We rent handling equipment to warehouses, mostly for seasonal peaks, and our units are knocked about and moved between sites. We want a driverless reach truck, guided by laser from reflectors on the walls, which a person standing on it can also drive.

1. Quantity: 120 trucks a year.
2. Load: 1500 kg with its centre 500 mm ahead of the forks' face, lifted 6 m. Pallets are EUR, 800 by 1200 mm, entered from the 800 mm end.
3. Lift the full load to full height in 25 s or less.
4. Pass doorways 3.6 m high. Under low ceilings, raise the forks at least 1.7 m without the truck growing taller.
5. Pass gaps 1250 mm wide without a driver. No longer than 2700 mm over the forks. No heavier than 4000 kg empty.
6. Set a pallet on the floor level of a rack with nothing but the forks under the load.
7. Correct for pallets standing up to 40 mm off line, to either side, without driving up again.
8. Travel at 1 m/s or more on smooth, dry indoor floors.
9. Work an 8-hour shift with its normal waits. Recharge without a person, from empty in 90 minutes.
10. Work among people to ISO 3691-4, with stability to ISO 22915-3 and an overhead guard to ISO 6055.
11. The rider must see the forks through the mast, and must not be able to reach into it.
12. Our fitters work on the customer's floor. Fuses must be reachable with the truck parked as it stands, and the battery must come out without a crane.

# The design

**What the brief asks of the structure**

The hardest case is 1500 kg at 6 m with the load reached out. The load then acts 750 mm ahead of the load axle: 14.7 kN × 0.75 m = 11.0 kN m tipping the truck forward. The mast sees the load 729 mm ahead of its rails' middle, or 10.7 kN m.

**Putting the load ahead of the legs, then bringing it home**

1. *The whole mast moves.* It rides 600 mm on a carriage in the legs. With the mast out and upright, the forks' face stands 10 mm ahead of the leg tips. A pantograph on a fixed mast would put the load 1329 mm from the rails, 1.8 times the bending, and add its own weight at 6 m.

2. *Wide pallets travel over the legs.* The channels are 800 mm apart, so a EUR pallet can't pass between them. Spacing them 900 mm apart would make the truck 900 + 2 × 145 + 40 = 1230 mm wide. That leaves 10 mm a side in a 1250 mm gap, too little without a driver. At 1130 mm there are 60. The price is that a pallet must be lifted clear of the 310 mm legs before it is drawn in.

3. *The carriage runs on four combined rollers*, 675 mm apart along each leg. Carriage, mast and load come to about 2700 kg, some 1 m ahead of the rear rollers: 13.2 kN × 1.0 / 0.675 = 20 kN on each front roller, rated 68. One central cylinder pulls 707 mm² × 12 MPa = 8.5 kN.

**Six metres of lift under a 3.6 m door**

4. *Three nested stages.* Two stages with rails of 3.5 m and 0.9 m of overlap give 2.6 m of stroke, so 5.2 m at the forks, and no free lift. Three stages give 2 m of free lift plus 4 m of main lift, and close to 3187 mm.

5. *Rails are rolled channel*, 122 × 45 × 16. The load gives 5.35 kN m / 82 700 mm³ = 65 MPa in each.

6. *Two main cylinders, bore 50*, lift the middle stage, and chains double the travel. With estimated stage masses they need 41 kN, or 105 bar on 3927 mm². The relief valve opens at 125. Each rod of 40 would buckle at about 40 kN over the 2.5 m above the upper tie if both its ends could swivel. But two ties hold its barrel in line, and its top is clamped in a cap on the middle stage's head. Held so, it takes four times as much, 160 kN against 24.5 at relief. That is 6.5 times, where cylinder makers ask about 3.5; how much the play in ties and cap takes off is still to be checked. Each chain carries 9.7 kN of its 67.

7. *Two free-lift cylinders, bore 55*, stand behind the inner rails. A single central one would block the rider's view; these leave 425 mm between barrels, and 303 between the hoses beside them. They need only 72 bar, so on a shared valve they run out before the main lift starts.

8. *The pump* gives 0.65 L/s: 2 m at 275 mm/s, then 4 m at 330, 19.4 s in all. That is 6.8 kW in the oil from a 15 kW motor.

**Aiming the forks**

9. *Side shift is 50 mm each way* on two chromed shafts. The load presses about 45 kN in total on the bushes; at a friction of 0.2 that is 9 kN. A 40 mm rod would pull 8.5 kN, so this cylinder has a 30 mm rod and pulls 15.

10. *Tilt is 1° forward and 4° back.* With the mast upright, the load pushes 10.7 / 0.795 = 13.5 kN into two cylinders that give 47. Tilted forward at full height, it pushes about 15.

**A battery that is also the counterweight**

11. *Lithium cells in a heavy steel case.* Lead cells would bring the weight, but not a 90-minute charge. The cells weigh 70 kg; long walls of 50 mm and five ballast plates bring the pack to about 780 kg. It holds 8.2 kN m against the load's 11.0, and the chassis supplies the rest. It rolls out sideways on two tracks.

**Driving and steering on one wheel**

12. *One driven, steered wheel and a sprung castor at the rear.* Rolling at 2 % of 4800 kg, the heavier estimate with its load, asks 160 N m; the motor and 17.96:1 gearbox give 470. Turning the wheel on the spot with 15 kN on it, at a friction of 1 and a mean lever of a quarter of the tread's width, asks 15 kN × 28.5 mm = 430 N m; the steering gives 800. Polyurethane treads suit the smooth floor.

**People around it and on it**

13. *Six safety scanners*, one at the rear, one in the right rear corner, one in each leg's nose and one in each flank, look 150 to 180 mm above the floor. The legs' scanners stay within the bumper's width.

14. *Travel drops to 0.3 m/s* while the mast is out or the main lift is raised, because a hard stop at full speed could overturn the truck.

15. *Two clear 4 mm polycarbonate panes* close the guard toward the mast. The roof's slats leave no opening over 150 mm wide.

**Hoses and cables that follow the forks**

16. Five hoses and one cable cross the reach in an energy chain lying on its side. Two of the hoses end at the tilt cylinders. The lines for free lift, side shift and sensors climb the mast in clamps and pass over acetal sheaves beside the lift chains. Pressure hoses have a swivel nut at both ends, so a fitter can change one alone. Lift and tilt cylinders have hose-burst valves.

**Making 120 a year**

- Chassis, carriage and carrier: laser-cut plate, bent where needed, welded. This volume pays for drill jigs but not for press tools.
- Plates of 40 mm and thicker: flame-cut.
- Rails: sawn channel; each roller stub is welded in a bevelled hole and ground flush, so that side rollers can pass.
- Cylinders: honed tube and hard-skinned bar, with turned iron pistons and glands.
- Wheel rim and hubs: sand-cast iron, turned, with treads cast on.
- Covers: sheet, left flat, rolled or folded; console and armrest vacuum-formed ABS.
- Bought: motors, gearbox, pump, valves, chains, rollers, forks, cells, scanners and controllers.

**Assembly and service**

1. Weld and paint each frame.
2. Fit load wheels, counterweight and castor; lift the drive unit in from below.
3. Fit tank, pump, motors, valves and electronics.
4. Nest the mast stages with cylinders, chains and hoses, and set the mast on the carriage.
5. Pin the reach cylinder to the skirt, roll the carriage in, pin the rod to it, add stops and forks.
6. Fit deck, console, panel, guard, screens, battery, door and bumper.
7. Bleed, calibrate, test with load.

A hatch in the right wall reaches the battery plug and the three fuses on the electronics shelf with the mast in. The larger electronics hatch needs the mast out.

**Check against the brief**

- 120 a year: processes chosen for it; not costed.
- 1500 kg to 6 m: the cylinder, chain and roller forces above allow it, at 500 mm. How the rails' flanges bend under the rollers, and fatigue at the welded stubs, have to be worked out, then proved by a load test. An evenly loaded EUR pallet has its centre at 600 mm; equal tipping moment then allows only 1500 × 750 / 850 = 1320 kg. A cut-out sensing load moment, not just weight, must stop the lift beyond that. This is missed: the cut-out weighs the load by the lift's pressure. How to sense the moment has to be worked out. Moving 1500 kg from 500 to 600 mm adds only 14.7 kN × 0.1 / 0.795 = 1.8 kN in the tilt cylinders, or 5 bar, which their seals' friction may hide.
- Lift time: 19.4 s calculated; to be tested.
- Height: met, 3187 mm of 3600. Free lift: met, 2000 mm for the 1700 asked.
- Width: met, 1130 mm in a gap of 1250. Length: met, 2400 mm of 2700.
- Mass: 2900 kg estimated; a tally by assembly comes nearer 3300. Both are under 4000; to be weighed.
- Only the forks under the load: 10 mm in hand with the mast upright; to be tested. The mast rollers' play takes about 3 of them; the rest asks the mast to stand upright within 0.4°, which the tilt control must be shown to hold. Tilting 1° forward would draw low forks back 15 mm. A EUR pallet's foot hangs 100 mm under the forks' top: with them at 400 mm it would still come back 11.3, at 500 mm it hangs 90 above the legs. So the controller bars forward tilt while the forks are below 500 mm, and holds them there on the way down until the mast is upright.
- Off-line pallets: met, 50 mm each way against 40.
- Speed: 1.2 m/s against 1, at 1200 rpm of the motor, with the mast in and the main lift down; to be tested.
- Shift: 48 V × 200 Ah = 9.6 kWh, exactly 8 h at the expected mean of 1.2 kW. Nothing is left over, so it relies on charging during waits, whose length the buyer has yet to give; to be tested.
- Charging: 200 Ah at 200 A takes an hour, and longer as the current falls off toward full; to be tested. Contact plates in the battery's right end let the truck charge without a person, but the station that meets them isn't in the model yet.
- ISO 22915-3: the rigid truck is estimated to tip at a slope of 6.8 %, less about 2 for mast bending, against the 4 required; to be tested. Tipping sideways with the load at 6 m has to be worked out too.
- ISO 3691-4 and ISO 6055: to be tested. Strips under 20 mm wide along the flanks and 30 mm along the rear are estimated to go unseen. Without the corner scanner, a pocket about 140 mm deep at the right rear corner would too; its room costs the counterweight about 3 kg.
- View: missed near the rider's eye height, else to be tested. The mast is open in the middle, but the equipment panel, 670 by 335 mm, stands before it at about the rider's eye height. It must turn upright and stand by the left post, its devices rearranged; the lower pane's opening behind it must move too, or the rider could reach the mast through it. Where its column and conduits then pass the deck beam has to be worked out.
- Screens: to be tested. The upper pane runs out almost to the posts and fits round the two work lamps with 3 mm to spare. Ended short of the lamps, it would leave gaps up to about 40 mm wide.
- Fuses: met for the three on the shelf; missed for the pack fuse and the charge fuse, which lie under the battery's lid. Both must move behind a cover in the case's outer end, on longer leads. How they share the 90 mm of height over the cells with the lifting eye has to be worked out.
- Battery out without a crane: met, given a roller stand of the same height to take its 780 kg.
- Laser guidance: the lidar's head ends 2450 mm up, behind the taller mast; which reflectors it still sees has to be worked out.
- Knocks and moves between sites: the skirt is 20 mm plate, and steel guards stand proud of the legs' scanners; to be tested. Points for lashing and lifting the truck must be added.

**Hidden forks and buried fuses**

The model that follows lacks five things: the load-moment cut-out, the charging station, the upright panel, the reachable battery fuses and the lashing and lifting points. Each of them holds up its release.

design.py (build123d, millimetres) builds the pieces and their assembly, and ends with product, the parts list, where each made piece names the folder of its shop programs. Its other words: bodies: what moves as one, the first standing still; joins: how the copies of a body hold; joints: a tree, each at 0 in the pose drawn; stops: copies that meet at the end of a range; loops: pins that close a linkage; couples: gears, screws, belts and cables; rolls: how it runs on the floor; cables: drawn only; order: each copy with the way it comes from, and how far; show: about six seconds of the product at work; along: threaded on before the wire is fixed; carries: the load of its use; yearly: how many are made in a year; spec: the ratings, loads, sizes and flows of such a product; drives: what moves each axis; tools: tool points with their payload; unit: two parts of one bought reducer or screw. Part 1 of 8:

FILE: design.py
"""Autonomous laser-guided reach truck, 1500 kg, on a stand-on chassis. x to the right, y along the forks from the rear face, z up."""

import math
from functools import cache

from build123d import *


# Chassis
HALF, CORNER, GROUND, SKIRT_TOP = 545, 180, 60, 330
HEAVY, WALL, LIGHT = 20, 8, 6  # plate thicknesses
INSIDE = HALF - WALL
BAY_DEPTH, BAY_LEFT, BODY_FRONT = 450, -25, 800
BULK_FRONT, FRONT_WALL = BAY_DEPTH + HEAVY, BODY_FRONT - LIGHT
PARTITION_X = BAY_LEFT - WALL
MAT_T = 6
FLOOR_TOP = SKIRT_TOP - MAT_T
FLOOR_Z = FLOOR_TOP - HEAVY
SHELF_Z, DECK_Z, FRONT_TOP = 890, 1258, 1335
SHELF_TOP, DECK_TOP = SHELF_Z + LIGHT, DECK_Z + LIGHT
CABLE_WINDOW, CABLE_WINDOW_SIZE, HOSE_WINDOW, LEG_HOLE = (-135, 1140), (160, 130, 25), (-290, 282), (495, 250)  # in the bulkhead
RISERS, BUMPER_LEAD_X = [(-385, 78), (-70, 230)], -70  # where leads come up through the drive plate and in through the skirt
DECK_LUG, GLAND_L = 25, HEAVY + 4
DECK_LUGS = [(-INSIDE + DECK_LUG / 2, 300), (PARTITION_X - DECK_LUG / 2, 70)]
DECK_SCREWS, BEAM_SCREWS = [(-300, BAY_DEPTH + 10), (340, BAY_DEPTH + 10)], [(-300, FRONT_WALL - 14), (150, FRONT_WALL - 14)]
BEAM_FIXINGS = [(x, DECK_Z - HEAVY / 2) for x in (-420, -140, 200, 420)]  # through the front wall
HATCH_Z, HATCH_SIZE, HATCH_T = 1070, (640, 290), 3  # opens the electronics shelf when the mast is out
HATCH_SCREWS = [(x, HATCH_Z + z) for x in (-333, 333) for z in (-120, 120)] + [(0, HATCH_Z + z) for z in (-158, 158)]
FUSE_HATCH, FUSE_HATCH_SIZE = (595, 1060), (190, 260)  # in the right wall: fuses, contactors and battery plug are reached with the mast in
FUSE_HATCH_SCREWS = [(y, z) for y in (-107, 107) for z in (-110, 110)]
LANE_Y, LANE_GAP, LANE_SIZES = BAY_DEPTH - 16, 4, (10, 18, 11, 11, 10, 8, 11, 11)  # hoses and mast cable behind the bulkhead
LANES = [-350 + sum(LANE_SIZES[:k]) + k * LANE_GAP + d / 2 for k, d in enumerate(LANE_SIZES)]
CLAMP_Z, CLAMP_SCREWS = 522, (LANES[0] - 16, LANES[-1] + 16)
# The energy chain lies on its side in a trough, and its loop rolls forward with the carriage
TROUGH_Z, TROUGH_T, TROUGH_END, LOOP_R, LOOP_SPARE = 229, 4, 985, 90, 35  # so much of the moving run stays straight at full reach
LINK_SIZE, LINK_WINDOW, LINK_HOLES = (50, 50, 66), (35, 50), [(0, -29), (0, 29)]  # the chain's end links
LINK_Y, HOSE_TURN = 510, 56  # behind the moving link the lines turn forward again, on this radius
LINKS, LINK_Z = [(HOSE_WINDOW[0], LINK_Y), (HOSE_WINDOW[0] + 2 * LOOP_R, LINK_Y)], TROUGH_Z + TROUGH_T + 1 + LINK_SIZE[2] / 2
CHAIN_LANES = [(12, 0.5), (0, -15), (1, 0.5), (-10.5, 0.5), (0, 12), (-11, 12)]  # where each line lies in it: to the left, and up
BUMPER_Z, BUMPER_H, BUMPER_T = 62, 46, 20
BUMPER_SCREWS = [((x, 0), (0, 1, 0)) for x in (-250, 250)] + [((s * HALF, 350), (-s, 0, 0)) for s in (-1, 1)]
SCANNER_AT, SCANNER_Z, SCANNER_D, SCANNER_H = (-362, 33), 112, 90, 188  # it stands 8 behind the bumper's face
SCANNER_HOLES = [(-14, 22), (14, 22)]
SCAN_PLANES, SCAN_SLIT, SLIT_END = (180, 150), 24, -60  # rear and nose: both cut the lying test piece of 200 (ISO 3691-4)
PEDAL_AT, PEDAL_HOLES = (105, 270), [(-62, 0), (62, 0)]
WEIGHT_T, WEIGHT_SCREWS = 100, [(152, 100), (152, 350), (455, 240)]  # counterweight under the bay floor

# Door, liner, console
DOOR_T, DOOR_Z, DOOR_END, DOOR_FLARE = 2, 335, 230, 35
DOOR_TOPS, DOOR_WAIST = (1252, 1340, 1366), (900, 1035)
VENT_AT, VENT_PITCH, VENT_COUNT, VENT_SIZE, VENT_SLANT = (-393, 740), 60, 6, (100, 24), -20
LOCK_AT, PANEL_HOLE, LOCATOR_X, LOCATOR_D = (-104, 860), 22.5, 24, 5
TONGUE_Y, DOOR_BUFFERS, PARTITION_REAR = 34, (560, 1120), 8
HINGE_AT, HINGE_Z, HINGE_HOLES = (-HALF - 7, DOOR_END + 2), (620, 1130), [(26, -24), (26, 24)]
LINER_T, LINER_Z, LINER_TOP = 2, 500, 1282
LINER_FRONT_SCREWS = [(x, z) for x in (60, 480) for z in (530, 1220)]
LINER_SIDE_SCREWS = [(90, 380), (90, 1150)]
SHELL_T, BRIM = 3, 18
CONSOLE_PLAN = [(-515, 30, 150), (15, 30, 45), (15, 472, 40), (132, 472, 45), (132, 690, 45), (-515, 690, 45)]
CONSOLE_TOP = Plane((15, 0, 30), x_dir=(1, 0, -0.165), z_dir=(0.165, -0.06, 1))
CONSOLE_NOSE = Plane((0, 690, 90), z_dir=(0, 0.125, 1))
CONSOLE_SCREWS = [(-330, 21), (24, 250), (-524, 400), (-420, 699), (-120, 699)]
CONTROLS = {"aerial": (-381, 235), "gauge": (-261, 175), "stop": (-50, 325), "wheel": (-80, 130), "handle": (-55, 590), "levers": (72, 575)}
CONTROL_TURNS, BACKED = {"aerial": 24, "gauge": 8, "handle": -14, "levers": -14}, ("handle", "levers")  # a pin clocks each of these; a steel washer backs the two that are pushed
ARMREST_PLAN = [(170, 472, 70), (515, 472, 70), (515, 690, 70), (170, 690, 70)]
ARMREST_TOP = Plane((170, 472, 84), z_dir=(-0.18, -0.13, 1))
CONSOLE, ARMREST = (CONSOLE_PLAN, [CONSOLE_TOP, CONSOLE_NOSE], 5, 16), (ARMREST_PLAN, [ARMREST_TOP], 8, 38)  # plan, tops, draft, edge radius
ARMREST_SCREWS = [(260, 463), (430, 463), (420, 699)]
PAD_ROWS = [(735, 230, 330, 30), (850, 215, 360, 52), (1000, 200, 390, 52), (1120, 186, 420, 90), (1260, 184, 436, 132), (1380, 210, 436, 92), (1460, 290, 420, 34)]  # z, from y, to y, thickness
DISCONNECT_AT, DISCONNECT_HOLES = (285, 750), [(-50, 0), (50, 0)]
GRAB_Z, GRAB_SPAN, GRAB_BEARING, GRAB_D, GRAB_H = 900, 160, -36, 14, 42  # the grab handle inside the right wall's rear edge

# Guard and equipment panel
POST_W, POST_D, POST_Y, POST_FOOT = 25, 70, 750, SHELF_TOP + 10
POST_SCREWS = [POST_FOOT + 25 + 80 * k for k in range(5)]
ROOF_Z, ROOF_T, ROOF_REAR, ROOF_FRONT, RIM_H, RIM_KNEE = 2260, 10, 220, 772, 50, 100
RIB_H, RIB_L = 30, 526  # a flat on edge under each slat
SLATS = [(-460, -400), (-390, -285), (-260, -175), (-130, -75), (0, 25), (140, 140), (275, 255), (410, 375)]  # x at the front and at the rear; no opening is over 150 (ISO 6055)
SLAT_Y = (ROOF_FRONT - 40, ROOF_REAR + 52)
LIDAR_AT, LIDAR_Z = (15, 158), 2250
LIDAR_HOLES = [(x, y) for x in (-40, 40) for y in (-40, 40)]
LAMP_AT = (440, 750)
PANEL_W, PANEL_H, PANEL_Z, PANEL_FACE, PANEL_BACK, PANEL_T = 670, 335, 1815, 700, 784, 2
PANEL_DEPTH, PANEL_LIP = PANEL_BACK - PANEL_FACE - 1, 20
PANEL_SCREWS = [(x * (PANEL_W / 2 - 18), z * (PANEL_H / 2 - 18)) for x in (-1, 1) for z in (-1, 1)]
DEVICES = {"screen": (-232, -35), "camera": (5, 58), "beacon": (5, -66), "green": (-112, 140), "red": (5, 147), "sounder": (245, 40)}
BUTTONS = [(x, -80) for x in (200, 245, 290)] + [(x, 118) for x in (225, 265)]
CLOCKED = ("screen", "camera", "beacon", "green", "red")
COLUMN, COLUMN_FOOT, CONDUIT_X = 60, [(x, y) for x in (-48, 48) for y in (-24, 24)], 80
COLUMN_Y = PANEL_BACK - COLUMN / 2
COMPUTER_AT, COMPUTER_HOLES = (-150, 10), [(-100, 0), (100, 0)]
# Two clear panes shut the guard's front off from the mast; the upper one is set back for the mast's hoses and fits round the work lamps
SCREEN_T, SCREEN_Y, SCREEN_Z, SCREEN_HOLE = 4, PANEL_BACK + LIGHT, (FRONT_TOP - 30, 2105), 12  # the screws seat on sleeves of 10, so that the panes can grow with heat
SCREEN_LEVELS, SCREEN_ON_PANEL = [1380 + 230 * k for k in range(4)], [(x, z) for x in (-140, 140) for z in (-140, 140)]
SCREEN_ON_POSTS = [(s * (INSIDE - POST_W / 2), z) for s in (-1, 1) for z in SCREEN_LEVELS]
UPPER_SCREEN_W, SCREEN_ON_ROOF = 1018, [(x, ROOF_Z - 20) for x in (-480, -160, 160, 480)]
LAMP_HOLES, LAMP_HOLE_D = [(x, ROOF_Z - 95) for x in (-LAMP_AT[0], LAMP_AT[0])], 110  # 3 clear of each lamp

# Legs and load wheels
LEG_W, LEG_TOP, LEG_END, LEG_NOSE, LEG_TIP = 100, 310, 1555, 1860, 1950
LEG_X = HALF - LEG_W
LOAD_Y, LOAD_D, LOAD_W, LOAD_HUB, CHEEK_T = 1710, 285, 80, 230, 12
AXLE_Z, LOAD_X = LOAD_D / 2, LEG_X + (LEG_W - CHEEK_T) / 2
HUB_RECESS = [(54, LOAD_W / 2), (57, 12, 6), (96, 12, 6), (99, LOAD_W / 2)]  # left as cast
AXLE_SCREWS, AXLE_SPACER = [(-32, 0), (32, 0)], (LEG_W - CHEEK_T - LOAD_W - 0.8) / 2  # 0.8 of end float in the welded leg
NOSE_SCANNER, NOSE_SCANNER_D, NOSE_SCANNER_H, NOSE_SCANNER_Z = (HALF - 25, 1906), 70, 105, 85  # with its guards no wider than the bumper
FLANK_SLIT, NOSE_LEAD_X = (LOAD_Y + 60, 22), LEG_X + 23  # the scanner looks back through the nose and the cheek, to 10 degrees off the flank: the slit's rear end, and its depth in the nose
GUARD_Z = (NOSE_SCANNER_Z - WALL, NOSE_SCANNER_Z + NOSE_SCANNER_H + 5)
# A scanner in the middle of each leg, within the bumper's width, looks both ways along the flank through a slit, to 3.5 degrees off it
FLANK_SCANNER, FLANK_WINDOW, FLANK_GUARD, LEG_SLIT, LEG_SLIT_R = (HALF - 20, (BULK_FRONT + LEG_END) / 2), 130, 110, 660, 9
LEG_MID = (LEG_X + LEG_W / 2, (GROUND + LEG_TOP) / 2)
FLANK_HOLES = [(FLANK_SCANNER[0] - LEG_MID[0] - y, x) for x, y in SCANNER_HOLES]  # from the middle of the leg
LEG_BEAM_PATH = [(LEG_W / 2, GROUND - LEG_MID[1]), (LEG_W / 2, LEG_TOP - LEG_MID[1], 3 * WALL), (-LEG_W / 2, LEG_TOP - LEG_MID[1])]
LEG_ANGLE_PATH = [(-LEG_W / 2, LEG_TOP - LEG_MID[1] - WALL), (-LEG_W / 2, GROUND - LEG_MID[1], 3 * WALL), (LEG_W / 2 - WALL, GROUND - LEG_MID[1])]
CONDUIT_D, CONDUIT_REAR, AXLE_FLANGE = 12, LEG_END + 75, LIGHT
CASTOR_AT, CASTOR_D, CASTOR_TRAIL = (290, 240), 178, 45
CASTOR_HOLES = [(x, y) for x in (-80, 80) for y in (-60, 60)]

# Drive unit
STEER_AT, DRIVE_D, DRIVE_W, RIM_D = (-285, 250), 343, 114, 270
MODULE, RING_TEETH, PINION_TEETH, TOOTH_SHIFT, BACKLASH = 4, 82, 14, 0.3, 0.2
GEAR_Z, GEAR_W, SLEW_H, DRIVE_T = 410, 25, 40, 25
SPLINES, SPLINE_MINOR, SPLINE_MAJOR, SPLINE_W = 6, 23, 28, 6  # the pinion's hub, ISO 14 medium series: 55 MPa on the flanks at the peak of 195 N m
TOOTH_SENSOR, TOOTH_SENSOR_L = (STEER_AT[0], STEER_AT[1] - MODULE * RING_TEETH / 2), 90  # it looks down on the ring gear's teeth from 1 above
SLEW_D, SLEW_SEAT = 290, 3  # the slewing ring sits in a recess that is cut with the motor's pilot
DRIVE_Z = GEAR_Z + GEAR_W + SLEW_H - SLEW_SEAT
DRIVE_TOP = DRIVE_Z + DRIVE_T
PINION_ANGLE, GEAR_CENTRES = -45, MODULE * (RING_TEETH + PINION_TEETH) / 2
GEARBOX_RATIO, LAYSHAFT_X = 17.96, -85
MOTOR_H, BRAKE_H, MOTOR_KEY_Z, BRAKE_KEY_Z = 330, 66, 429, 334
PUMP_AT, PUMP_Z, PUMP_MOUNT_T = (-127, 352), 688, 20
BRACKET_SCREWS = [(x, z) for x in (-62, 62) for z in (-120, -60)]
TANK_AT, TANK_SIZE, TANK_H = (-467, 293), (130, 300), 660  # 21 L to the sight glass; all cylinders out take 13.6 and leave 165 over the suction port
SUCTION_AT, SUCTION_BORE, BOSS_H, TANK_PORTS = (92, 36), 25, 20, [(-20, 28), (0, 594)]  # drain plug and sight glass face the door
TANK_SCREWS, FILTER_Y, FILLER_Y, DOWN_PIPE = [(40, -167), (80, 137)], -10, -110, 590
VALVE_AT, VALVE_HOLES, LOAD_SENSOR = (-315, 1080), [(x, z) for x in (-72, 72) for z in (-50, 50)], (-40, -20)
VALVE_PORTS = {0: (-45, 28), 1: (-30, 60), 2: (-15, 28), 3: (0, 60), 4: (15, 28), 6: (30, 60), 7: (45, 28)}  # underneath, by lane: 30 apart for the spanner
PUMP_OUTLET, VALVE_INLET = (22, -40, -85), (42, -20, 78)

# Battery and electrics
BATTERY_Y, BATTERY_D, BATTERY_H, BATTERY_WALL, BATTERY_FLOOR = 632, 312, 480, 50, 25  # the pack is the counterweight
TRACK_H, TRACK_Y, TRACK_SCREWS = 20, (BATTERY_D - BATTERY_WALL) / 2, [(x, 0) for x in (-480, 0, 480)]  # it rolls out sideways
BATTERY_Z = SKIRT_TOP + TRACK_H
BALLAST_T, BALLAST_COUNT, BALLAST_SCREWS = 25, 5, [(0, -55), (0, 55)]
CELL_MODULES, MODULE_HOLES = [(-255, 0), (255, 0)], [(x, y) for x in (-232, 232) for y in (-60, 60)]
TERMINAL, CONTACT_Z, CONTACT_SIZE, CONTACT_HOLES = (192.5, -62, 226), 300, (110, 60), [(-70, 0), (70, 0)]
LINK_HALF = CELL_MODULES[1][0] - TERMINAL[0]
LID_SCREWS = [(x * (HALF - 10), y) for x in (-1, 1) for y in (-110, 110)]
BMS_AT, BMS_HOLES, PLUG_AT, PLUG_HOLES = (-150, 0), [(-100, 0), (100, 0)], (420, 0), [(0, -52), (0, 52)]
CHARGE_RELAY, CHARGE_FUSE = ((110, 60), 46), ((270, 60), 56)  # under the lid: place, half the screw spacing
SHELF_WINDOW, SHELF_WINDOW_SIZE = (PLUG_AT[0] - 10, BATTERY_Y), (150, 110, 25)
RETAINER_Z, RETAINER_Y = 400, (430, 520)
INVERTERS, INVERTER_HOLES = [(-395, 580), (-140, 580)], [(x, y) for x in (-102, 102) for y in (-72, 72)]
UNITS = {"steering": ((-395, 728), 82), "converter": ((-170, 728), 82), "contactor": ((70, 630), 46), "second contactor": ((70, 530), 46), "safety": ((240, 540), 80),
         "fuse": ((440, 530), 56), "steering fuse": ((440, 712), 42), "control fuse": ((440, 748), 42),
         "precharge relay": ((70, 700), 42), "precharge resistor": ((70, 756), 52)}  # place, half the screw spacing
BOARD_AT, BOARD_SIZE, BOARD_HOLES, BOARD_LIFT = (220, 700), (130, 84), [(x, y) for x in (-60, 60) for y in (-37, 37)], 10
BOARD_PLUGS = {"supply": (-54, 12), "bus": (-54, -16), "valves": (8, 30)}
FAN_AT, FAN_HOLES = (400, 1060), [(x, z) for x in (-52.5, 52.5) for z in (-52.5, 52.5)]
ENCODER_HOLES, REACH_ENCODER = [(-20, -14), (20, -14)], (380, 268)

# Cylinders. The free lift's larger bore makes it run out first; the side shift's thinner rod lets it pull a loaded frame.
BORE, FREE_BORE, ROD, SHIFT_ROD, TUBE_WALL = 50, 55, 40, 30, 5
BARREL_D = BORE + 2 * TUBE_WALL
GLAND_THREAD, HEAD_D, HEAD_RELIEF = {BORE: 62, FREE_BORE: 68}, {BORE: 74, FREE_BORE: 80}, 7
FOOT_H, SPIGOT, WELD_BEVEL, PISTON_H, PISTON_SOCKET, HEAD_H, GLAND_FLANGE = 56, 8, 4, 44, 10, 56, 8
PISTON_Z, LEAD_IN = FOOT_H + SPIGOT, (1.5, 2.6)  # lead-ins of 30 degrees for the seals (ISO 5597): deep, long
FOOT_PORT, HEAD_PORT, FITTING_H, ELBOW_H, ELBOW_L = 38, 12, 7, {11: 12, 16: 20}, 22  # a branch's height goes by its hose
# Wire-braided thermoplastic hoses for 190 bar or more, by their outside: nominal bore; thread and flats of the swivel nut (24 degree cone, ISO 8434-1: 8L, 12L, 15L); length of the crimped end
HOSES, CONE_L, NUT_GRIP = {10: (5, 14, 17, 36), 11: (6, 14, 17, 36), 16: (10, 18, 22, 42), 18: (12, 22, 27, 46)}, 11, 8
BALL_BORE, BALL_D, BALL_W, EYE_SEAT, EYE_RING = 20, 29, 16, 35, 12  # spherical plain bearing GE 20, ISO 12240-1
EYE_W, EYE_END, EYE_SHOULDER = 13, 30, 28
ROD_END_D, ROD_END_L, ROD_END_OUT, ROD_END_THREAD, SPANNER_HOLE = 53, 78, 52, 20, (7, 5)  # rod end ISO 12240-4, M20 x 1.5; it sets the cylinder's length by 4 either way
PISTON_RECESS, PISTON_SEAL, PISTON_GUIDE = 14, (8, 12.2, 5.5), (18, 27.7, 1.5)  # grooves: from z, to z, deep
ROD_GUIDE, ROD_SEAL, ROD_WIPER, GLAND_SEAL = (6, 15.7, 1.5), (42, 48.3, 4), (58, 62, 4), (24, 28, 2.4)
GUIDE_GAP, HEAD_THREAD_Z = 0.3, 39  # the gap lies between metal and metal, where a guide ring bears
REACH, MAIN_STROKE, FREE_STROKE, SHIFT_STROKE, TILT_STROKE = 600, 2000, 1000, 100, 71
REACH_STOP_TUBE, MAIN_STOP_TUBE, FREE_STOP_TUBE, STOP_TUBE_D = 30, 120, 60, 48  # fully out, the guide rings of piston and rod stay 62, 152 and 92 apart
STOP_TUBE_LAND, STOP_TUBE_FIT = 10, 0.06
POSE_LIFT, RELIEF = 1870, 125  # the relief valve opens at this many bar

# Mast: y from the rails' rear faces
RAIL_REAR, RAIL_D, RAIL_W, RAIL_T, STAGE_STEP = 1070, 122, 45, 16, 49  # the rollers have 1.2 of play in the rolled track
RAIL_MID = RAIL_D / 2
OUTER_X = 365
MIDDLE_X, INNER_X, CARRIER_X = (OUTER_X - k * STAGE_STEP for k in (1, 2, 3))
OUTER_Z, MIDDLE_Z, INNER_Z = (80, 3030), (115, 3105), (120, 3050)
ROLLER_D, ROLLER_W, ROLLER_BORE, ROLLER_COVER, STUB_SHOULDER, STUB_HOLE = 88.8, 26, 40, 2, 4.5, 25  # combined bearings: the main roller runs on the flanges, 2.5 clear of the web
SIDE_ROLLER_D, SIDE_ROLLER_W, SIDE_AXLE, SIDE_PLAY = 24, 14, (10, 30), 0.2  # the side roller in each stub runs on the web; its eccentric axle sets the play
SIDE_ROLLER_Z = STAGE_STEP - RAIL_T - SIDE_PLAY - SIDE_ROLLER_D / 2
WELD_SPIGOT = [(0, -RAIL_T), (STUB_HOLE / 2 - 2, -RAIL_T), (STUB_HOLE / 2 - 0.05, 2 - RAIL_T), (STUB_HOLE / 2 - 0.05, 0)]  # fills its hole in the web; the seam is ground flush for the side rollers
STUB_BEVEL = 10  # in rails and carrier plates each spigot's hole is bevelled so deep from behind for that seam
MIDDLE_ROLLERS, INNER_ROLLERS, CARRIER_ROLLERS = (170, 900), (195, 960), (186, 428, 670)
TIE_T, HEAD_TIE_T, FOOT_TIE_Z, MID_TIE_Z, UPPER_TIE_Z, HEAD_TIE_Z = 40, 25, 710, 1495, 2570, 3050
INNER_TIES, OUTER_TIES = (400, 1485, 3010), (FOOT_TIE_Z, MID_TIE_Z, UPPER_TIE_Z)
TIE_FRONT, TIE_REAR, HOSE_EDGE = -147, -195, -170  # of the outer ties; the hoses lie on their rear edges
MAIN_AT, FREE_AT = (403, -70), (245, -55)
MAIN_PULLEY, PULLEY_R, PULLEY_W, BEARING_W, PULLEY_LIP = (314, -100, 2805), 50, 42, 38, 2
FREE_CHAIN_X, CHAIN_HOLE, CROSSHEAD_Z, CAP_H, CHEEK_X, PULLEY_CHEEK_T = 196, 34, 1750, 100, 338, 25
SPACER_W = CHEEK_X - MAIN_PULLEY[0] + PULLEY_W / 2 - PULLEY_LIP - BEARING_W
BEARING_BORE, BEARING_D, ROD_BLOCK = 40, 68, (35, 45)  # the block's top lies so far over the crosshead's axis, the rod's end so far under it
GUSSET_T, INNER_GUSSET_T, GUSSET_X, CHAIN_LUG_Z, HEAD_BEAM_Y = 15, 12, CHEEK_X + 4, 260, -150
LIFT_ENCODER, FREE_ENCODER, TILT_SENSOR_Y = (388, -140), (90, -92), -171
SHEAVE_R, SHEAVE_W, SHEAVE_BORE, SHEAVE_Z, SHEAVE_LANES = 70, 44, 38, 2958, {16: 10.5, 10: 25.5, 8: 36.5}  # lanes: where the line of that diameter lies
FREE_SHEAVE_R, FREE_SHEAVE_W, FREE_SHEAVE_BORE, FREE_SHEAVE_LANES = 60, 26, 50, {10: 8, 8: 19}
SHEAVE_X, FREE_SHEAVE_X = CHEEK_X - SHEAVE_W - 0.5, FREE_CHAIN_X - PULLEY_W / 2 - FREE_SHEAVE_W - 0.5
TIE_CLAMP_SCREWS, TIE_CLAMP_D, LINE_HOLE = (282, 346), 26, (FREE_SHEAVE_X + 13, FREE_AT[1] - FREE_SHEAVE_R - 5)
LINE_CLAMP_AT, LINE_CLAMP_D, LINE_CLAMP_SCREWS, LINE_RISE_Y = (FREE_AT[1] + FREE_SHEAVE_R + 10, 470), 18, (143, 177), 70  # holds the lines' moving ends on the carrier
KEEPER_HOLES, ROD_BLOCK_Y = [(-15, -32), (15, -32)], 30
MANIFOLD_SIZE, MANIFOLD_BORE_Z, MANIFOLD_PORT, MANIFOLD_THREAD, MANIFOLD_SCREWS = (70, 30, 70), 26, 18, 15, (-20, 20)  # on the foot tie's rear edge
STOP_SIZE, STOP_HOLES, STOP_GAP, RAIL_END_H = (70, 80, 25), [(-18, 58), (18, 58)], 15, 15  # blocks in the rails, met only if a stage is pushed up on slack chains
STOP_Z = (math.ceil(INNER_ROLLERS[1] + MAIN_STROKE + ROLLER_D / 2 + STOP_GAP), math.ceil(CARRIER_ROLLERS[2] + 2 * FREE_STROKE + ROLLER_D / 2 + STOP_GAP))

# Reach carriage and tilt
PIVOT_Z, TILT_ARM, TILT_RANGE = 950, 795, (-1, 4)  # a mast of this height tilts 1 degree forward; the pistons bottom there
PIN_Z = PIVOT_Z - TILT_ARM
PIVOT_Y = RAIL_REAR + RAIL_MID
SIDE_X, SIDE_T, CARRIAGE_REAR, ARM_TOP = OUTER_X + 6, 25, 485, 215
REACH_ROLLERS, REACH_PINS = (545, 1220), (56, 928)
BLOCK_SIZE, BLOCK_SCREW, SEAT_H = (140, 90, 50), 50, 40
TILT_X, TILT_BASE_Y, TILT_PIN_Y, TILT_OUT, LUG_T, LUG_GAP = 180, 560, RAIL_REAR - 170, 14, 15, BALL_W + 2
LUG_R, PIN_SCREW = 24, (0, -19)
BUFFER_X, STOP_Y = 300, REACH_ROLLERS[1] + REACH + ROLLER_D / 2
HOSE_GUIDE, PIPE_X = (90, 672), -72
SUPPORT_SCREWS = [(s * (SIDE_X + SIDE_T / 2), y) for s in (-1, 1) for y in (590, 690)]
LOOP_Y = LINK_Y + LINK_SIZE[1] / 2 + REACH / 2 + LOOP_SPARE  # the energy chain is 953 long, 70 more than the reach takes
GLIDE_X, GLIDE_END = (LINKS[0][0] - 32, LINKS[1][0] + 18), 880  # this plate slides out from under the trough and carries the chain's loop
GLIDE_SCREWS = [(x, y) for x in (GLIDE_X[0] + 72, GLIDE_X[1] - 58) for y in (CARRIAGE_REAR + 40, GLIDE_END - 20)]

# Carrier and forks: y as on the mast, z with the forks down
GUIDE_Y, GUIDE_Z, SHAFT_D, SHIFT = 172, (150, 595), 50, 50
GUIDE_LOCKS = [(0, -1), (1, 0)]  # the ways from which set screws hold the lower and the upper shaft
FORK_SHAFT, SHIFT_AT, FRAME_X = (245, 680), (160, 680), 295
FRAME_HOLES, CARRIER_HOLES = [(225, 210), (225, 540)], [(115, 205), (115, 540)]  # hold the plates down while they are bored
FRAME_TOP, FRAME_FRONT, DIMPLE = 745, 250, 4
SHIFT_SENSOR, SHIFT_WIRE = (135, 515), (140, 515)  # on the right carrier plate
FORK_X, FORK_FACE, FORK_SIZE, FORK_Z = 225, 290, (100, 40, 1020), 45  # the blades are set for the openings of a EUR pallet, EN 13698-1
FORK_TIP, TIP_SENSOR, TIP_SENSOR_AT, TIP_SENSOR_HOLES = 20, (30, 40, 12), (FORK_SIZE[2] - 24, 21), [(-8, 0), (8, 0)]  # in a pocket under each fork's tip
FORK_BORE_Z, THRUST_UNITS = TIP_SENSOR_AT[1] + TIP_SENSOR[2] / 2, [(0, 48), (-125, 32), (125, 32)]  # camera, input module, pallet switch: x, half the screw spacing
THRUST_Z, BACKREST_Z, BACKREST_W, BACKREST_BARS = (107, 177), (790, 1040), 1000, 6
BACKREST_Y = FORK_FACE - 20

SEAT_FIT, BUSH_FIT = 0.02, 0.09  # interference of bearings and of bronze bushes
BLACK, GREY, ZINC = "#1d1d1f paint", "#c4c4c6 paint", "zinc steel"
PITCH = {3: 0.5, 4: 0.7, 5: 0.8, 6: 1, 8: 1.25, 10: 1.5, 12: 1.75, 14: 2, 16: 2}
CLEAR = {3: 3.4, 4: 4.5, 5: 5.5, 6: 6.6, 8: 9, 10: 11, 12: 13.5, 14: 15.5, 16: 17.5}
LEFT, RIGHT, BACK, AHEAD, DOWN, UP = (-1, 0, 0), (1, 0, 0), (0, -1, 0), (0, 1, 0), (0, 0, -1), (0, 0, 1)
SIDES, CUT = (-1, 1), Mode.SUBTRACT


def polar(r, angle, about=(0, 0)):
    return about[0] + r * math.cos(math.radians(angle)), about[1] + r * math.sin(math.radians(angle))


def bolt_circle(d, count, start=0, about=(0, 0)):
    return [polar(d / 2, start + 360 * k / count, about) for k in range(count)]


def shifted(points, by):
    return [(x + by[0], y + by[1]) for x, y in points]


def pair(half):
    return [(-half, 0), (half, 0)]


def both_sides(right):
    """The corners of a symmetric outline, from those of its right half."""
    return right + [(-c[0], *c[1:]) for c in reversed(right)]


PINION_AT = polar(GEAR_CENTRES, PINION_ANGLE, STEER_AT)
PINION_PHASE = PINION_ANGLE + 180 + (0.5 - (-PINION_ANGLE * RING_TEETH / 360) % 1) * 360 / PINION_TEETH
UNIT_SCREWS = [h for spot in INVERTERS for h in shifted(INVERTER_HOLES, spot)] + [h for spot, half in UNITS.values() for h in shifted(pair(half), spot)]
SLEW_INNER, SLEW_OUTER = bolt_circle(175, 8), bolt_circle(262, 8, 22.5)
MOTOR_HOLES, GEARMOTOR_HOLES = bolt_circle(224, 4, 60), bolt_circle(136, 4)
BRAKE_HOLES, WHEEL_HOLES, PUMP_MOTOR_HOLES = bolt_circle(145, 3, 90), bolt_circle(118, 5), bolt_circle(140, 4, 45)
PUMP_HOLES, FILTER_HOLES = [(0, -46), (0, 46)], [(-38, 0), (38, 0)]
CHARGE_SCREWS = [h for spot, half in (CHARGE_RELAY, CHARGE_FUSE) for h in shifted(pair(half), spot)]
LOCATORS = [(DEVICES[name][0] + LOCATOR_X, DEVICES[name][1]) for name in CLOCKED]


# Sketch and feature helpers
def rounded(corners):
    """A face from corners (x, y) or (x, y, radius)."""
    face = Face(Wire.make_polygon([c[:2] for c in corners]))
    for x, y, r in (c for c in corners if len(c) > 2):
        face = face.fillet_2d(r, [face.vertices().sort_by_distance((x, y, 0))[0]])
    return face


def inset(corners, by, closed=True):
    """The corners moved to the left of their direction of travel, with radii to match."""
    points, moved = [Vector(*c[:2]) for c in corners], []
    for k, c in enumerate(corners):
        before = points[k] - points[k - 1] if closed or k else points[1] - points[0]
        after = points[(k + 1) % len(points)] - points[k] if closed or k < len(points) - 1 else before
        a, b = (Vector(-v.Y, v.X).normalized() for v in (before, after))
        p = points[k] + (a + b) * (by / (1 + a.dot(b)))
        moved.append((p.X, p.Y, *(r - by * math.copysign(1, before.cross(after).Z) for r in c[2:])))
    return moved


def strip(path, t):
    """The section of a bent sheet that lies to the left of path."""
    return rounded(path + inset(path, t, closed=False)[::-1])


def holes(points, d):
    with Locations(*points):
        Circle(d / 2, mode=CUT)


def window(centre, width, height, r, angle=0):
    with Locations(centre):
        RectangleRounded(width, height, r, rotation=angle, mode=CUT)


def block(x0, x1, y0, y1, z0, z1, r=0, mode=Mode.ADD):
    """A box, its upright edges rounded by r."""
    corners = [(x, y, r)[:3 if r else 2] for x, y in ((x0, y0), (x1, y0), (x1, y1), (x0, y1))]
    extrude(Pos(0, 0, z0) * rounded(corners), z1 - z0, dir=UP, mode=mode)


def peg(d, start, way, length, mode=Mode.ADD):
    add(Solid.make_cylinder(d / 2, length, Plane(start, z_dir=way)), mode=mode)


def discs(d, z0, z1, points=((0, 0),), mode=Mode.ADD):
    add([Solid.make_cylinder(d / 2, z1 - z0, Plane((x, y, z0))) for x, y in points], mode=mode)


def spun(profile):
    """A solid of revolution about Z from its (radius, z) corners."""
    return Solid.revolve(Plane.XZ * rounded(profile), 360, Axis.Z)


def tapped(d, start, way, depth, pitch=None):
    """A blind thread, with its tap drill three pitches deeper."""
    pitch = pitch or PITCH[d]
    core, deep = (d - pitch) / 2, depth + 3 * pitch
    add(Plane(start, z_dir=way) * spun([(0, 0), (d / 2, 0), (d / 2, depth), (core, depth), (core, deep), (0, deep + 0.6 * core)]), mode=CUT)


def countersink(d, start, way):
    """The seat of an ISO 10642 head."""
    add(Plane(start, z_dir=way) * spun([(0, 0), (1.12 * d, 0), (0, 1.12 * d)]), mode=CUT)


def stub_bevel(start, way):
    """The groove of 45 degrees in which a roller stub's or a trunnion's spigot is welded."""
    r = STUB_HOLE / 2 + STUB_BEVEL
    add(Plane(start, z_dir=way) * spun([(0, 0), (r, 0), (0, r)]), mode=CUT)


def hexagon(across, z0, z1, mode=Mode.ADD):
    extrude(Pos(0, 0, z0) * rounded(bolt_circle(across / math.cos(math.pi / 6), 6)), z1 - z0, dir=UP, mode=mode)


def gear_face(teeth, shift):
    """Involute teeth of 20 degrees, the first on +X."""
    pitch, slope = MODULE * teeth / 2, math.radians(20)
    base, tip, root = pitch * math.cos(slope), pitch + MODULE * (1 + shift), pitch - MODULE * (1.25 - shift)
    involute = lambda r: math.tan(a := math.acos(min(base / r, 1))) - a
    thick = (MODULE * (math.pi / 2 + 2 * shift * math.tan(slope)) - BACKLASH) / (2 * pitch)
    half = lambda r: math.degrees(thick + involute(pitch) - involute(r))
    low = max(base, root)
    radii, step, edges = [low + (tip - low) * (k / 4) ** 1.5 for k in range(5)], 360 / teeth, []
    for a in (k * step for k in range(teeth)):
        for s in SIDES:
            edges.append(Edge.make_spline([Vector(polar(r, a + s * half(r))) for r in radii]))
            if low > root:
                edges.append(Edge.make_line(polar(root, a + s * half(low)), polar(low, a + s * half(low))))
        edges.append(Edge.make_three_point_arc(*(polar(tip, a + s * half(tip)) for s in (-1, 0, 1))))
        edges.append(Edge.make_three_point_arc(*(polar(root, a + b) for b in (half(low), step / 2, step - half(low)))))
    return Face(Wire(edges))


def spline_corners(width, major):
    """Straight-sided splines as a star, whose roots lie inside the minor diameter."""
    tip, step = math.degrees(math.asin(width / major)), 360 / SPLINES
    root = width / 2 / math.sin(math.radians(step / 2))
    return [polar(r, k * step + a) for k in range(SPLINES) for r, a in ((major / 2, -tip), (major / 2, tip), (root, step / 2))]


def rail_face():
    """The rolled mast channel: its web's back on x = 0, open toward -x."""
    return rounded([(0, -RAIL_MID), (0, RAIL_MID), (-RAIL_W, RAIL_MID), (-RAIL_W, RAIL_MID - RAIL_T), (-RAIL_T, RAIL_MID - RAIL_T),
                    (-RAIL_T, RAIL_T - RAIL_MID), (-RAIL_W, RAIL_T - RAIL_MID), (-RAIL_W, -RAIL_MID)])


def hood(plan, tops, draft, edge, wall=0):
    """A drafted body on plan under the planes tops, its upper edges rounded; with wall, the room inside it."""
    height, lean = 190, math.tan(math.radians(draft))
    side = wall / math.cos(math.radians(draft))
    body = Solid.make_loft([Pos(0, 0, z) * rounded(inset(plan, side + z * lean)).outer_wire() for z in (0, height)], ruled=True)
    for top in tops:
        body = body.split(top.offset(-wall), Keep.BOTTOM)
    on = lambda e: sum(abs(top.to_local_coords(e @ 0.5).Z + wall) < 0.01 for top in tops)
    if creases := [e for e in body.edges() if on(e) == 2]:
        body = body.fillet(400 - wall, creases)
    upper = [f for f in body.faces() if f.normal_at().Z > 0.7]
    rim = [e for f in upper for e in f.edges() if sum(any(e.is_same(o) for o in g.edges()) for g in upper) == 1]
    return body.fillet(edge - wall, rim)


def on_console(name):
    """The point of the console's top at which that control stands."""
    x, y = CONTROLS[name]
    n, o = CONSOLE_TOP.z_dir, CONSOLE_TOP.origin
    return Vector(x, y, o.Z - (n.X * (x - o.X) + n.Y * (y - o.Y)) / n.Z)


def console_seat(name):
    """Where that control sits, and which way it faces."""
    return Plane(on_console(name), x_dir=CONSOLE_TOP.x_dir, z_dir=CONSOLE_TOP.z_dir).location * Rot(0, 0, CONTROL_TURNS.get(name, 0))


# Outer faces of the bent and rolled sheets
SKIRT_PATH = [(-HALF, BAY_DEPTH), (-HALF, 0, CORNER), (HALF, 0, CORNER), (HALF, BAY_DEPTH)]
DOOR_PATH = [(-HALF, DOOR_END), (-HALF, 0, CORNER), (DOOR_FLARE, 0)]
LINER_PATH = [(INSIDE - 2, BAY_DEPTH), (BAY_LEFT, BAY_DEPTH, 20), (BAY_LEFT, 8)]
RIM_PATH = [(4 - INSIDE, POST_Y - POST_D / 2), (4 - INSIDE, ROOF_REAR + 4, 90), (INSIDE - 4, ROOF_REAR + 4, 90), (INSIDE - 4, POST_Y - POST_D / 2)]
BRACKET_PATH = [(BAY_DEPTH - PUMP_AT[1], -140), (BAY_DEPTH - PUMP_AT[1], 0, 20), (-90, 0)]
GUIDE_T, GUIDE_PATH = 4, [(62, 0), (62, 72, 10), (-62, 72, 10), (-62, 0)]
TROUGH_X = LINKS[0][0] - LINK_SIZE[0] / 2 - 4 - TROUGH_T
TROUGH_PATH = [(TROUGH_X, LEG_TOP), (TROUGH_X, TROUGH_Z, 2 * TROUGH_T), (LINKS[1][0] + 18, TROUGH_Z)]
HOOP_X, HOOP_H = BACKREST_W / 2 - 5, BACKREST_Z[1] - BACKREST_Z[0] - 15
HOOP_PATH = [(HOOP_X, 0), (HOOP_X, HOOP_H, 60), (-HOOP_X, HOOP_H, 60), (-HOOP_X, 0)]
LEFT_CORNER, RIGHT_CORNER = (CORNER - HALF, CORNER), (HALF - CORNER, CORNER)
GRAB = Plane((*polar(CORNER, GRAB_BEARING, RIGHT_CORNER), GRAB_Z), x_dir=UP, z_dir=(*polar(-1, GRAB_BEARING), 0))  # on the right wall's outside, facing in
CORNER_SCANNER_R, CORNER_SCANNER_Z = 157, NOSE_SCANNER_Z + SCAN_PLANES[0] - SCAN_PLANES[1]  # from the right corner's centre; it stands 8 behind the bumper's face
CORNER_SCANNER = polar(CORNER_SCANNER_R, -45, RIGHT_CORNER)


# Chassis weldment
def make_skirt():
    with BuildPart() as p:
        extrude(Pos(0, 0, GROUND) * strip(SKIRT_PATH, HEAVY), SKIRT_TOP - GROUND, dir=UP)
        with BuildSketch(Plane.XY.offset(SCANNER_Z)):
            add(rounded([polar(CORNER + 20, 250, LEFT_CORNER), (SCANNER_AT[0] + 52, -20), (SCANNER_AT[0] + 52, 40), polar(CORNER - 40, 250, LEFT_CORNER)]))
        extrude(amount=SCANNER_H + 6, mode=CUT)
        block(-HALF - 1, SLIT_END, -1, CORNER + 20, SCAN_PLANES[0] - SCAN_SLIT / 2, SCAN_PLANES[0] + SCAN_SLIT / 2, mode=CUT)  # the scanner looks along the rear and round the corner
        block(RIGHT_CORNER[0], HALF + 1, -1, CORNER, SCAN_PLANES[0] - SCAN_SLIT / 2, SCAN_PLANES[0] + SCAN_SLIT / 2, mode=CUT)  # for the corner scanner
        with BuildSketch(Plane.XY.offset(CORNER_SCANNER_Z)):
            with Locations(CORNER_SCANNER):
                Rectangle(NOSE_SCANNER_D + 10, 140, rotation=45)
        extrude(amount=NOSE_SCANNER_H + 6, mode=CUT)
        peg(CLEAR[10], (BUMPER_LEAD_X, 0, BUMPER_Z + BUMPER_H / 2), AHEAD, HEAVY, CUT)
        for spot, way in BUMPER_SCREWS:
            peg(6, (*spot, BUMPER_Z + BUMPER_H / 2), way, HEAVY, CUT)
    return p.part


def reach_window():
    """For the reach cylinder and the pipe beside it."""
    left, right = PIPE_X - 20, HEAD_D[BORE] / 2 + 4
    window(((left + right) / 2, PIN_Z), right - left, HEAD_D[BORE] + 8, 30)


def make_bulkhead():
    with BuildPart() as p:
        with BuildSketch():
            add(rounded(both_sides([(HALF, GROUND), (HALF, SKIRT_TOP), (INSIDE, SKIRT_TOP), (INSIDE, DECK_Z)])))
            window(CABLE_WINDOW, *CABLE_WINDOW_SIZE)
            window(HOSE_WINDOW, 170, 100, 20)
            window(((LINKS[1][0] + HOSE_GUIDE[0]) / 2, LINK_Z), HOSE_GUIDE[0] - LINKS[1][0] + 60, 60, 20)  # takes the lines' turn when the mast is in
            reach_window()
            holes(shifted(VALVE_HOLES, VALVE_AT) + shifted(BRACKET_SCREWS, (PUMP_AT[0], PUMP_Z)) + shifted(pair(BUFFER_X), (0, PIN_Z)), 8)
            holes(LINER_FRONT_SCREWS + [(x, CLAMP_Z) for x in CLAMP_SCREWS], 6)
            for x, _ in ARMREST_SCREWS[:2]:  # room for the screws' tips
                window((x, DECK_Z), 24, 12, 3)
            holes(shifted(ENCODER_HOLES, REACH_ENCODER), CLEAR[6])
            holes(shifted(pair(LEG_HOLE[0]), (0, LEG_HOLE[1])), 30)
            holes(shifted([(0, 14)], REACH_ENCODER), 20)
        extrude(amount=HEAVY)
        for x, _ in DECK_SCREWS:
            tapped(8, (x, DECK_Z, HEAVY / 2), BACK, 18)
    return p.part


def make_partition():
    with BuildPart() as p:
        with BuildSketch():
            add(rounded([(HEAVY, FLOOR_Z - WALL), (BAY_DEPTH, FLOOR_Z - WALL), (BAY_DEPTH, DECK_Z), (PARTITION_REAR, DECK_Z), (PARTITION_REAR, DOOR_Z), (HEAVY, DOOR_Z)]))
            ramp = both_sides([(12, TONGUE_Y), (45, TONGUE_Y - 3), (50, TONGUE_Y - 3, 2), (50, TONGUE_Y + 8, 2)])  # the lock's tongue rides up it and draws the door onto its buffers
            add(rounded([(y, LOCK_AT[1] + z, *r) for z, y, *r in reversed(ramp)]), mode=CUT)
            holes(LINER_SIDE_SCREWS, 6)
        extrude(amount=WALL)
        for z in DOOR_BUFFERS:
            tapped(3, (PARTITION_REAR, z, WALL / 2), RIGHT, 8)
    return p.part


def floor_corners(gap=0):
    return [(BAY_LEFT + gap, HEAVY + gap), (HALF - HEAVY - gap, HEAVY + gap, CORNER - HEAVY - gap), (HALF - HEAVY - gap, BAY_DEPTH - gap), (BAY_LEFT + gap, BAY_DEPTH - gap)]


def make_bay_floor():
    with BuildPart() as p:
        with BuildSketch():
            add(rounded(floor_corners()))
            holes(shifted(CASTOR_HOLES, CASTOR_AT), 12)
            holes(shifted(PEDAL_HOLES, PEDAL_AT), 6)
            holes([PEDAL_AT], 20)
            holes(WEIGHT_SCREWS, CLEAR[12])
        extrude(amount=HEAVY)
        for spot in WEIGHT_SCREWS:
            countersink(12, (*spot, HEAVY), DOWN)
    return p.part


def make_counterweight():
    """Hangs under the bay floor, round the castor's plate."""
    x, y, edge, left = *CASTOR_AT, HALF - HEAVY - 10, PEDAL_AT[0] + 20
    with BuildPart() as p:
        with BuildSketch():
            add(rounded([(left, HEAVY + 10, 10), (edge, HEAVY + 10, CORNER - HEAVY - 10), (edge, 388, 10), (x + 108, 388, 10), (x + 108, y - 88, 15), (x - 108, y - 88, 15), (x - 108, 388, 10), (left, 388, 10)]))
            holes([CORNER_SCANNER], 120)  # room for the corner scanner and its lead
        extrude(amount=WEIGHT_T)
        for spot in WEIGHT_SCREWS:
            tapped(12, (*spot, WEIGHT_T), DOWN, 28)
    return p.part


def make_floor_mat():
    with BuildPart() as p:
        with BuildSketch():
            add(rounded(floor_corners(4)))
            window(PEDAL_AT, 146, 86, 10)
        extrude(amount=MAT_T)
    return p.part


def make_battery_tray():
    with BuildPart() as p:
        with BuildSketch():
            Rectangle(2 * HALF, BODY_FRONT - BULK_FRONT, align=(Align.CENTER, Align.MIN))
            holes([h for s in SIDES for h in shifted(TRACK_SCREWS, (0, BATTERY_Y - BULK_FRONT + s * TRACK_Y))], 6)
        extrude(amount=SKIRT_TOP - LEG_TOP)
    return p.part


def make_chain_trough():
    """Carries the energy chain over the carriage; its flange is welded under the battery tray."""
    with BuildPart() as p:
        extrude(Plane.XZ * strip(TROUGH_PATH, TROUGH_T), TROUGH_END - BULK_FRONT, dir=AHEAD)
    return p.part


def link_bracket(foot):
    """Stands on the level foot and holds an end link of the energy chain."""
    with BuildPart() as p:
        with BuildSketch():
            add(rounded(both_sides([(25, foot - LINK_Z), (25, LINK_SIZE[2] / 2 + 3, 8)])))
            holes(LINK_HOLES, CLEAR[5])
        extrude(amount=LIGHT)
    return p.part


def make_trough_bracket():
    return link_bracket(TROUGH_Z + TROUGH_T)


def make_carriage_bracket():
    return link_bracket(ARM_TOP + LIGHT)


def side_wall_holes():
    holes([(POST_Y, z) for z in POST_SCREWS], CLEAR[10])
    holes([(RETAINER_Y[0], RETAINER_Z)], 8)


def make_left_wall():
    with BuildPart() as p:
        with BuildSketch():
            add(rounded([(DOOR_END + 4, SKIRT_TOP), (BULK_FRONT, SKIRT_TOP), (BULK_FRONT, SHELF_Z, 5), (BODY_FRONT, SHELF_Z), (BODY_FRONT, FRONT_TOP, 10), (DOOR_END + 4, DOOR_TOPS[2], 5)]))
            side_wall_holes()
            holes([(HINGE_AT[1] + y, z + dz) for z in HINGE_Z for y, dz in HINGE_HOLES], 6)
        extrude(amount=WALL)
    return p.part


def make_right_wall():
    """Rolled an eighth of a turn into the rear corner; it rises behind the back pad."""
    centre, low, high = RIGHT_CORNER, 1100, 1390
    with BuildPart() as p:
        with BuildSketch(Plane.XY.offset(SKIRT_TOP)):
            add(strip([(0, 0), (HALF, 0, CORNER), (HALF, BODY_FRONT)], WALL))
            add(rounded([centre, (-10, CORNER), (-10, -HALF), polar(2 * CORNER, -45, centre)]), mode=CUT)
        extrude(amount=high - SKIRT_TOP)
        with BuildSketch(Plane.YZ):
            add(rounded([(0, low), (CORNER + 10, low, 30), (340, high - 5, 60), (BAY_DEPTH, high - 5, 60), (BODY_FRONT + 1, FRONT_TOP), (BODY_FRONT + 1, high + 1), (0, high + 1)]))
            add(rounded([(BULK_FRONT, 0), (BODY_FRONT + 1, 0), (BODY_FRONT + 1, SHELF_Z), (BULK_FRONT, SHELF_Z, 5)]))
            with Locations(FUSE_HATCH):
                RectangleRounded(*FUSE_HATCH_SIZE, 20)
        extrude(amount=HALF, mode=CUT)
        for spot in shifted(FUSE_HATCH_SCREWS, FUSE_HATCH):
            peg(6, (HALF, *spot), LEFT, WALL, CUT)
        for z in POST_SCREWS:
            peg(CLEAR[10], (HALF, POST_Y, z), LEFT, WALL, CUT)
        peg(8, (HALF, RETAINER_Y[0], RETAINER_Z), LEFT, WALL, CUT)
        for x, _ in pair(GRAB_SPAN / 2):
            peg(CLEAR[8], GRAB.from_local_coords((x, 0, 0)), GRAB.z_dir, WALL + 1, CUT)
    return p.part


def make_front_wall():
    with BuildPart() as p:
        with BuildSketch():
            add(rounded(both_sides([(INSIDE, SKIRT_TOP), (INSIDE, FRONT_TOP)])))
            for s in SIDES:  # air in at the left, out through the fan
                for k in range(-2, 3):
                    window((s * FAN_AT[0], FAN_AT[1] + 18 * k), 84, 8, 3)
            holes(shifted(FAN_HOLES, FAN_AT), 4)
            window((0, HATCH_Z), *HATCH_SIZE, 20)
            holes(HATCH_SCREWS, 6)
            holes(BEAM_FIXINGS, CLEAR[8])
        extrude(amount=LIGHT)
    return p.part


def make_hatch_cover():
    with BuildPart() as p:
        with BuildSketch():
            RectangleRounded(HATCH_SIZE[0] + 50, HATCH_SIZE[1] + 50, 15)
            holes(shifted(HATCH_SCREWS, (0, -HATCH_Z)), CLEAR[6])
        extrude(amount=HATCH_T)
    return p.part


def make_fuse_cover():
    with BuildPart() as p:
        with BuildSketch():
            RectangleRounded(FUSE_HATCH_SIZE[0] + 44, FUSE_HATCH_SIZE[1] + 30, 15)
            holes(FUSE_HATCH_SCREWS, CLEAR[6])
        extrude(amount=HATCH_T)
    return p.part


def make_deck_beam():
    """Screwed to the front wall once the shelf is fitted out; it carries the panel's column and the disconnect switch."""
    with BuildPart() as p:
        with BuildSketch():
            add(rounded(both_sides([(465, 705, 15), (465, FRONT_WALL)])))
            holes([DISCONNECT_AT], 48)
            holes([(0, COLUMN_Y)] + shifted(pair(CONDUIT_X), (0, COLUMN_Y)), 30)
            holes(BEAM_SCREWS + shifted(COLUMN_FOOT, (0, COLUMN_Y)), 8)
            holes(shifted(DISCONNECT_HOLES, DISCONNECT_AT), 6)
        extrude(amount=HEAVY)
        for x, _ in BEAM_FIXINGS:
            tapped(8, (x, FRONT_WALL, HEAVY / 2), BACK, 18)
    return p.part

@cache
def make_hose_clamp():
    """One of two halves; shut, they squeeze each line by 0.5. Drawn from the lines' middle toward the bulkhead."""
    width = BAY_DEPTH - LANE_Y
    with BuildPart() as p:
        with BuildSketch():
            add(rounded([(CLAMP_SCREWS[0] - 10, 0), (CLAMP_SCREWS[1] + 10, 0), (CLAMP_SCREWS[1] + 10, width), (CLAMP_SCREWS[0] - 10, width)]))
            for x, d in zip(LANES, LANE_SIZES):
                holes([(x, 0)], d - 0.5)
        extrude(amount=HEAVY / 2, both=True)
        for x in CLAMP_SCREWS:
            peg(CLEAR[6], (x, 0, 0), AHEAD, width, CUT)
    return p.part


def make_electronics_shelf():
    with BuildPart() as p:
        with BuildSketch():
            add(rounded(both_sides([(INSIDE, BULK_FRONT), (INSIDE, FRONT_WALL)])))
            window(SHELF_WINDOW, *SHELF_WINDOW_SIZE)
            holes(UNIT_SCREWS, 6)
            holes(shifted(BOARD_HOLES, BOARD_AT), 3)
        extrude(amount=LIGHT)
    return p.part


def make_drive_plate():
    with BuildPart() as p:
        with BuildSketch():
            x = HOSE_WINDOW[0]
            add(rounded([(-INSIDE, 28, 150), (PARTITION_X, 28), (PARTITION_X, BAY_DEPTH), (x + 85, BAY_DEPTH), (x + 85, BAY_DEPTH - 32, 12), (x - 85, BAY_DEPTH - 32, 12),
                         (x - 85, BAY_DEPTH), (-INSIDE, BAY_DEPTH)]))
            holes([STEER_AT], 130)  # the motors' pilots
            holes([PINION_AT], 72)
            holes(shifted(SLEW_OUTER, STEER_AT), CLEAR[10])
            holes(shifted(MOTOR_HOLES, STEER_AT), 10)
            holes(shifted(GEARMOTOR_HOLES, PINION_AT) + shifted(TANK_SCREWS, TANK_AT), 8)
            holes(RISERS, 30)
            holes([TOOTH_SENSOR], 12)  # M12 x 1
        extrude(amount=DRIVE_T)
        discs(SLEW_D, 0, SLEW_SEAT, [STEER_AT], CUT)
        for spot in shifted(SLEW_OUTER, STEER_AT):
            countersink(10, (*spot, DRIVE_T), DOWN)
    return p.part


def make_scanner_shelf():
    with BuildPart() as p:
        with BuildSketch():
            add(rounded(shifted([(-33, -15), (33, -15), (33, 34), (-33, 34)], SCANNER_AT)))
            add(strip(SKIRT_PATH, HEAVY), mode=CUT)
            holes(shifted(SCANNER_HOLES, SCANNER_AT), CLEAR[6])
        extrude(amount=WALL)
    return p.part


def make_corner_shelf():
    """Drawn from the corner scanner's axis; +y points into the truck."""
    with BuildPart() as p:
        with BuildSketch():
            add(rounded([(-33, -15), (33, -15), (33, 38), (-33, 38)]))
            with Locations((0, CORNER_SCANNER_R)):
                Circle(CORNER - HEAVY, mode=Mode.INTERSECT)
            holes(SCANNER_HOLES, CLEAR[6])
        extrude(amount=WALL)
    return p.part


@cache
def make_deck_lug():
    with BuildPart() as p:
        Box(60, DECK_LUG, DECK_LUG, align=(Align.CENTER, Align.CENTER, Align.MAX))
        Hole(4)
    return p.part


@cache
def make_leg_beam():
    """The leg's outer wall and top, about the leg's middle, with the flank scanner's window and slit."""
    with BuildPart() as p:
        extrude(strip(LEG_BEAM_PATH, WALL), (LEG_END - BULK_FRONT) / 2, both=True)
        with BuildSketch(Plane.YZ):
            with Locations(((sum(GUARD_Z) + WALL) / 2 - LEG_MID[1], 0)):
                RectangleRounded(GUARD_Z[1] + WALL - GUARD_Z[0], FLANK_WINDOW, LEG_SLIT_R)
            with Locations((SCAN_PLANES[1] - LEG_MID[1], 0)):
                RectangleRounded(SCAN_SLIT, LEG_SLIT, LEG_SLIT_R)
        extrude(amount=LEG_W, mode=CUT)
    return p.part
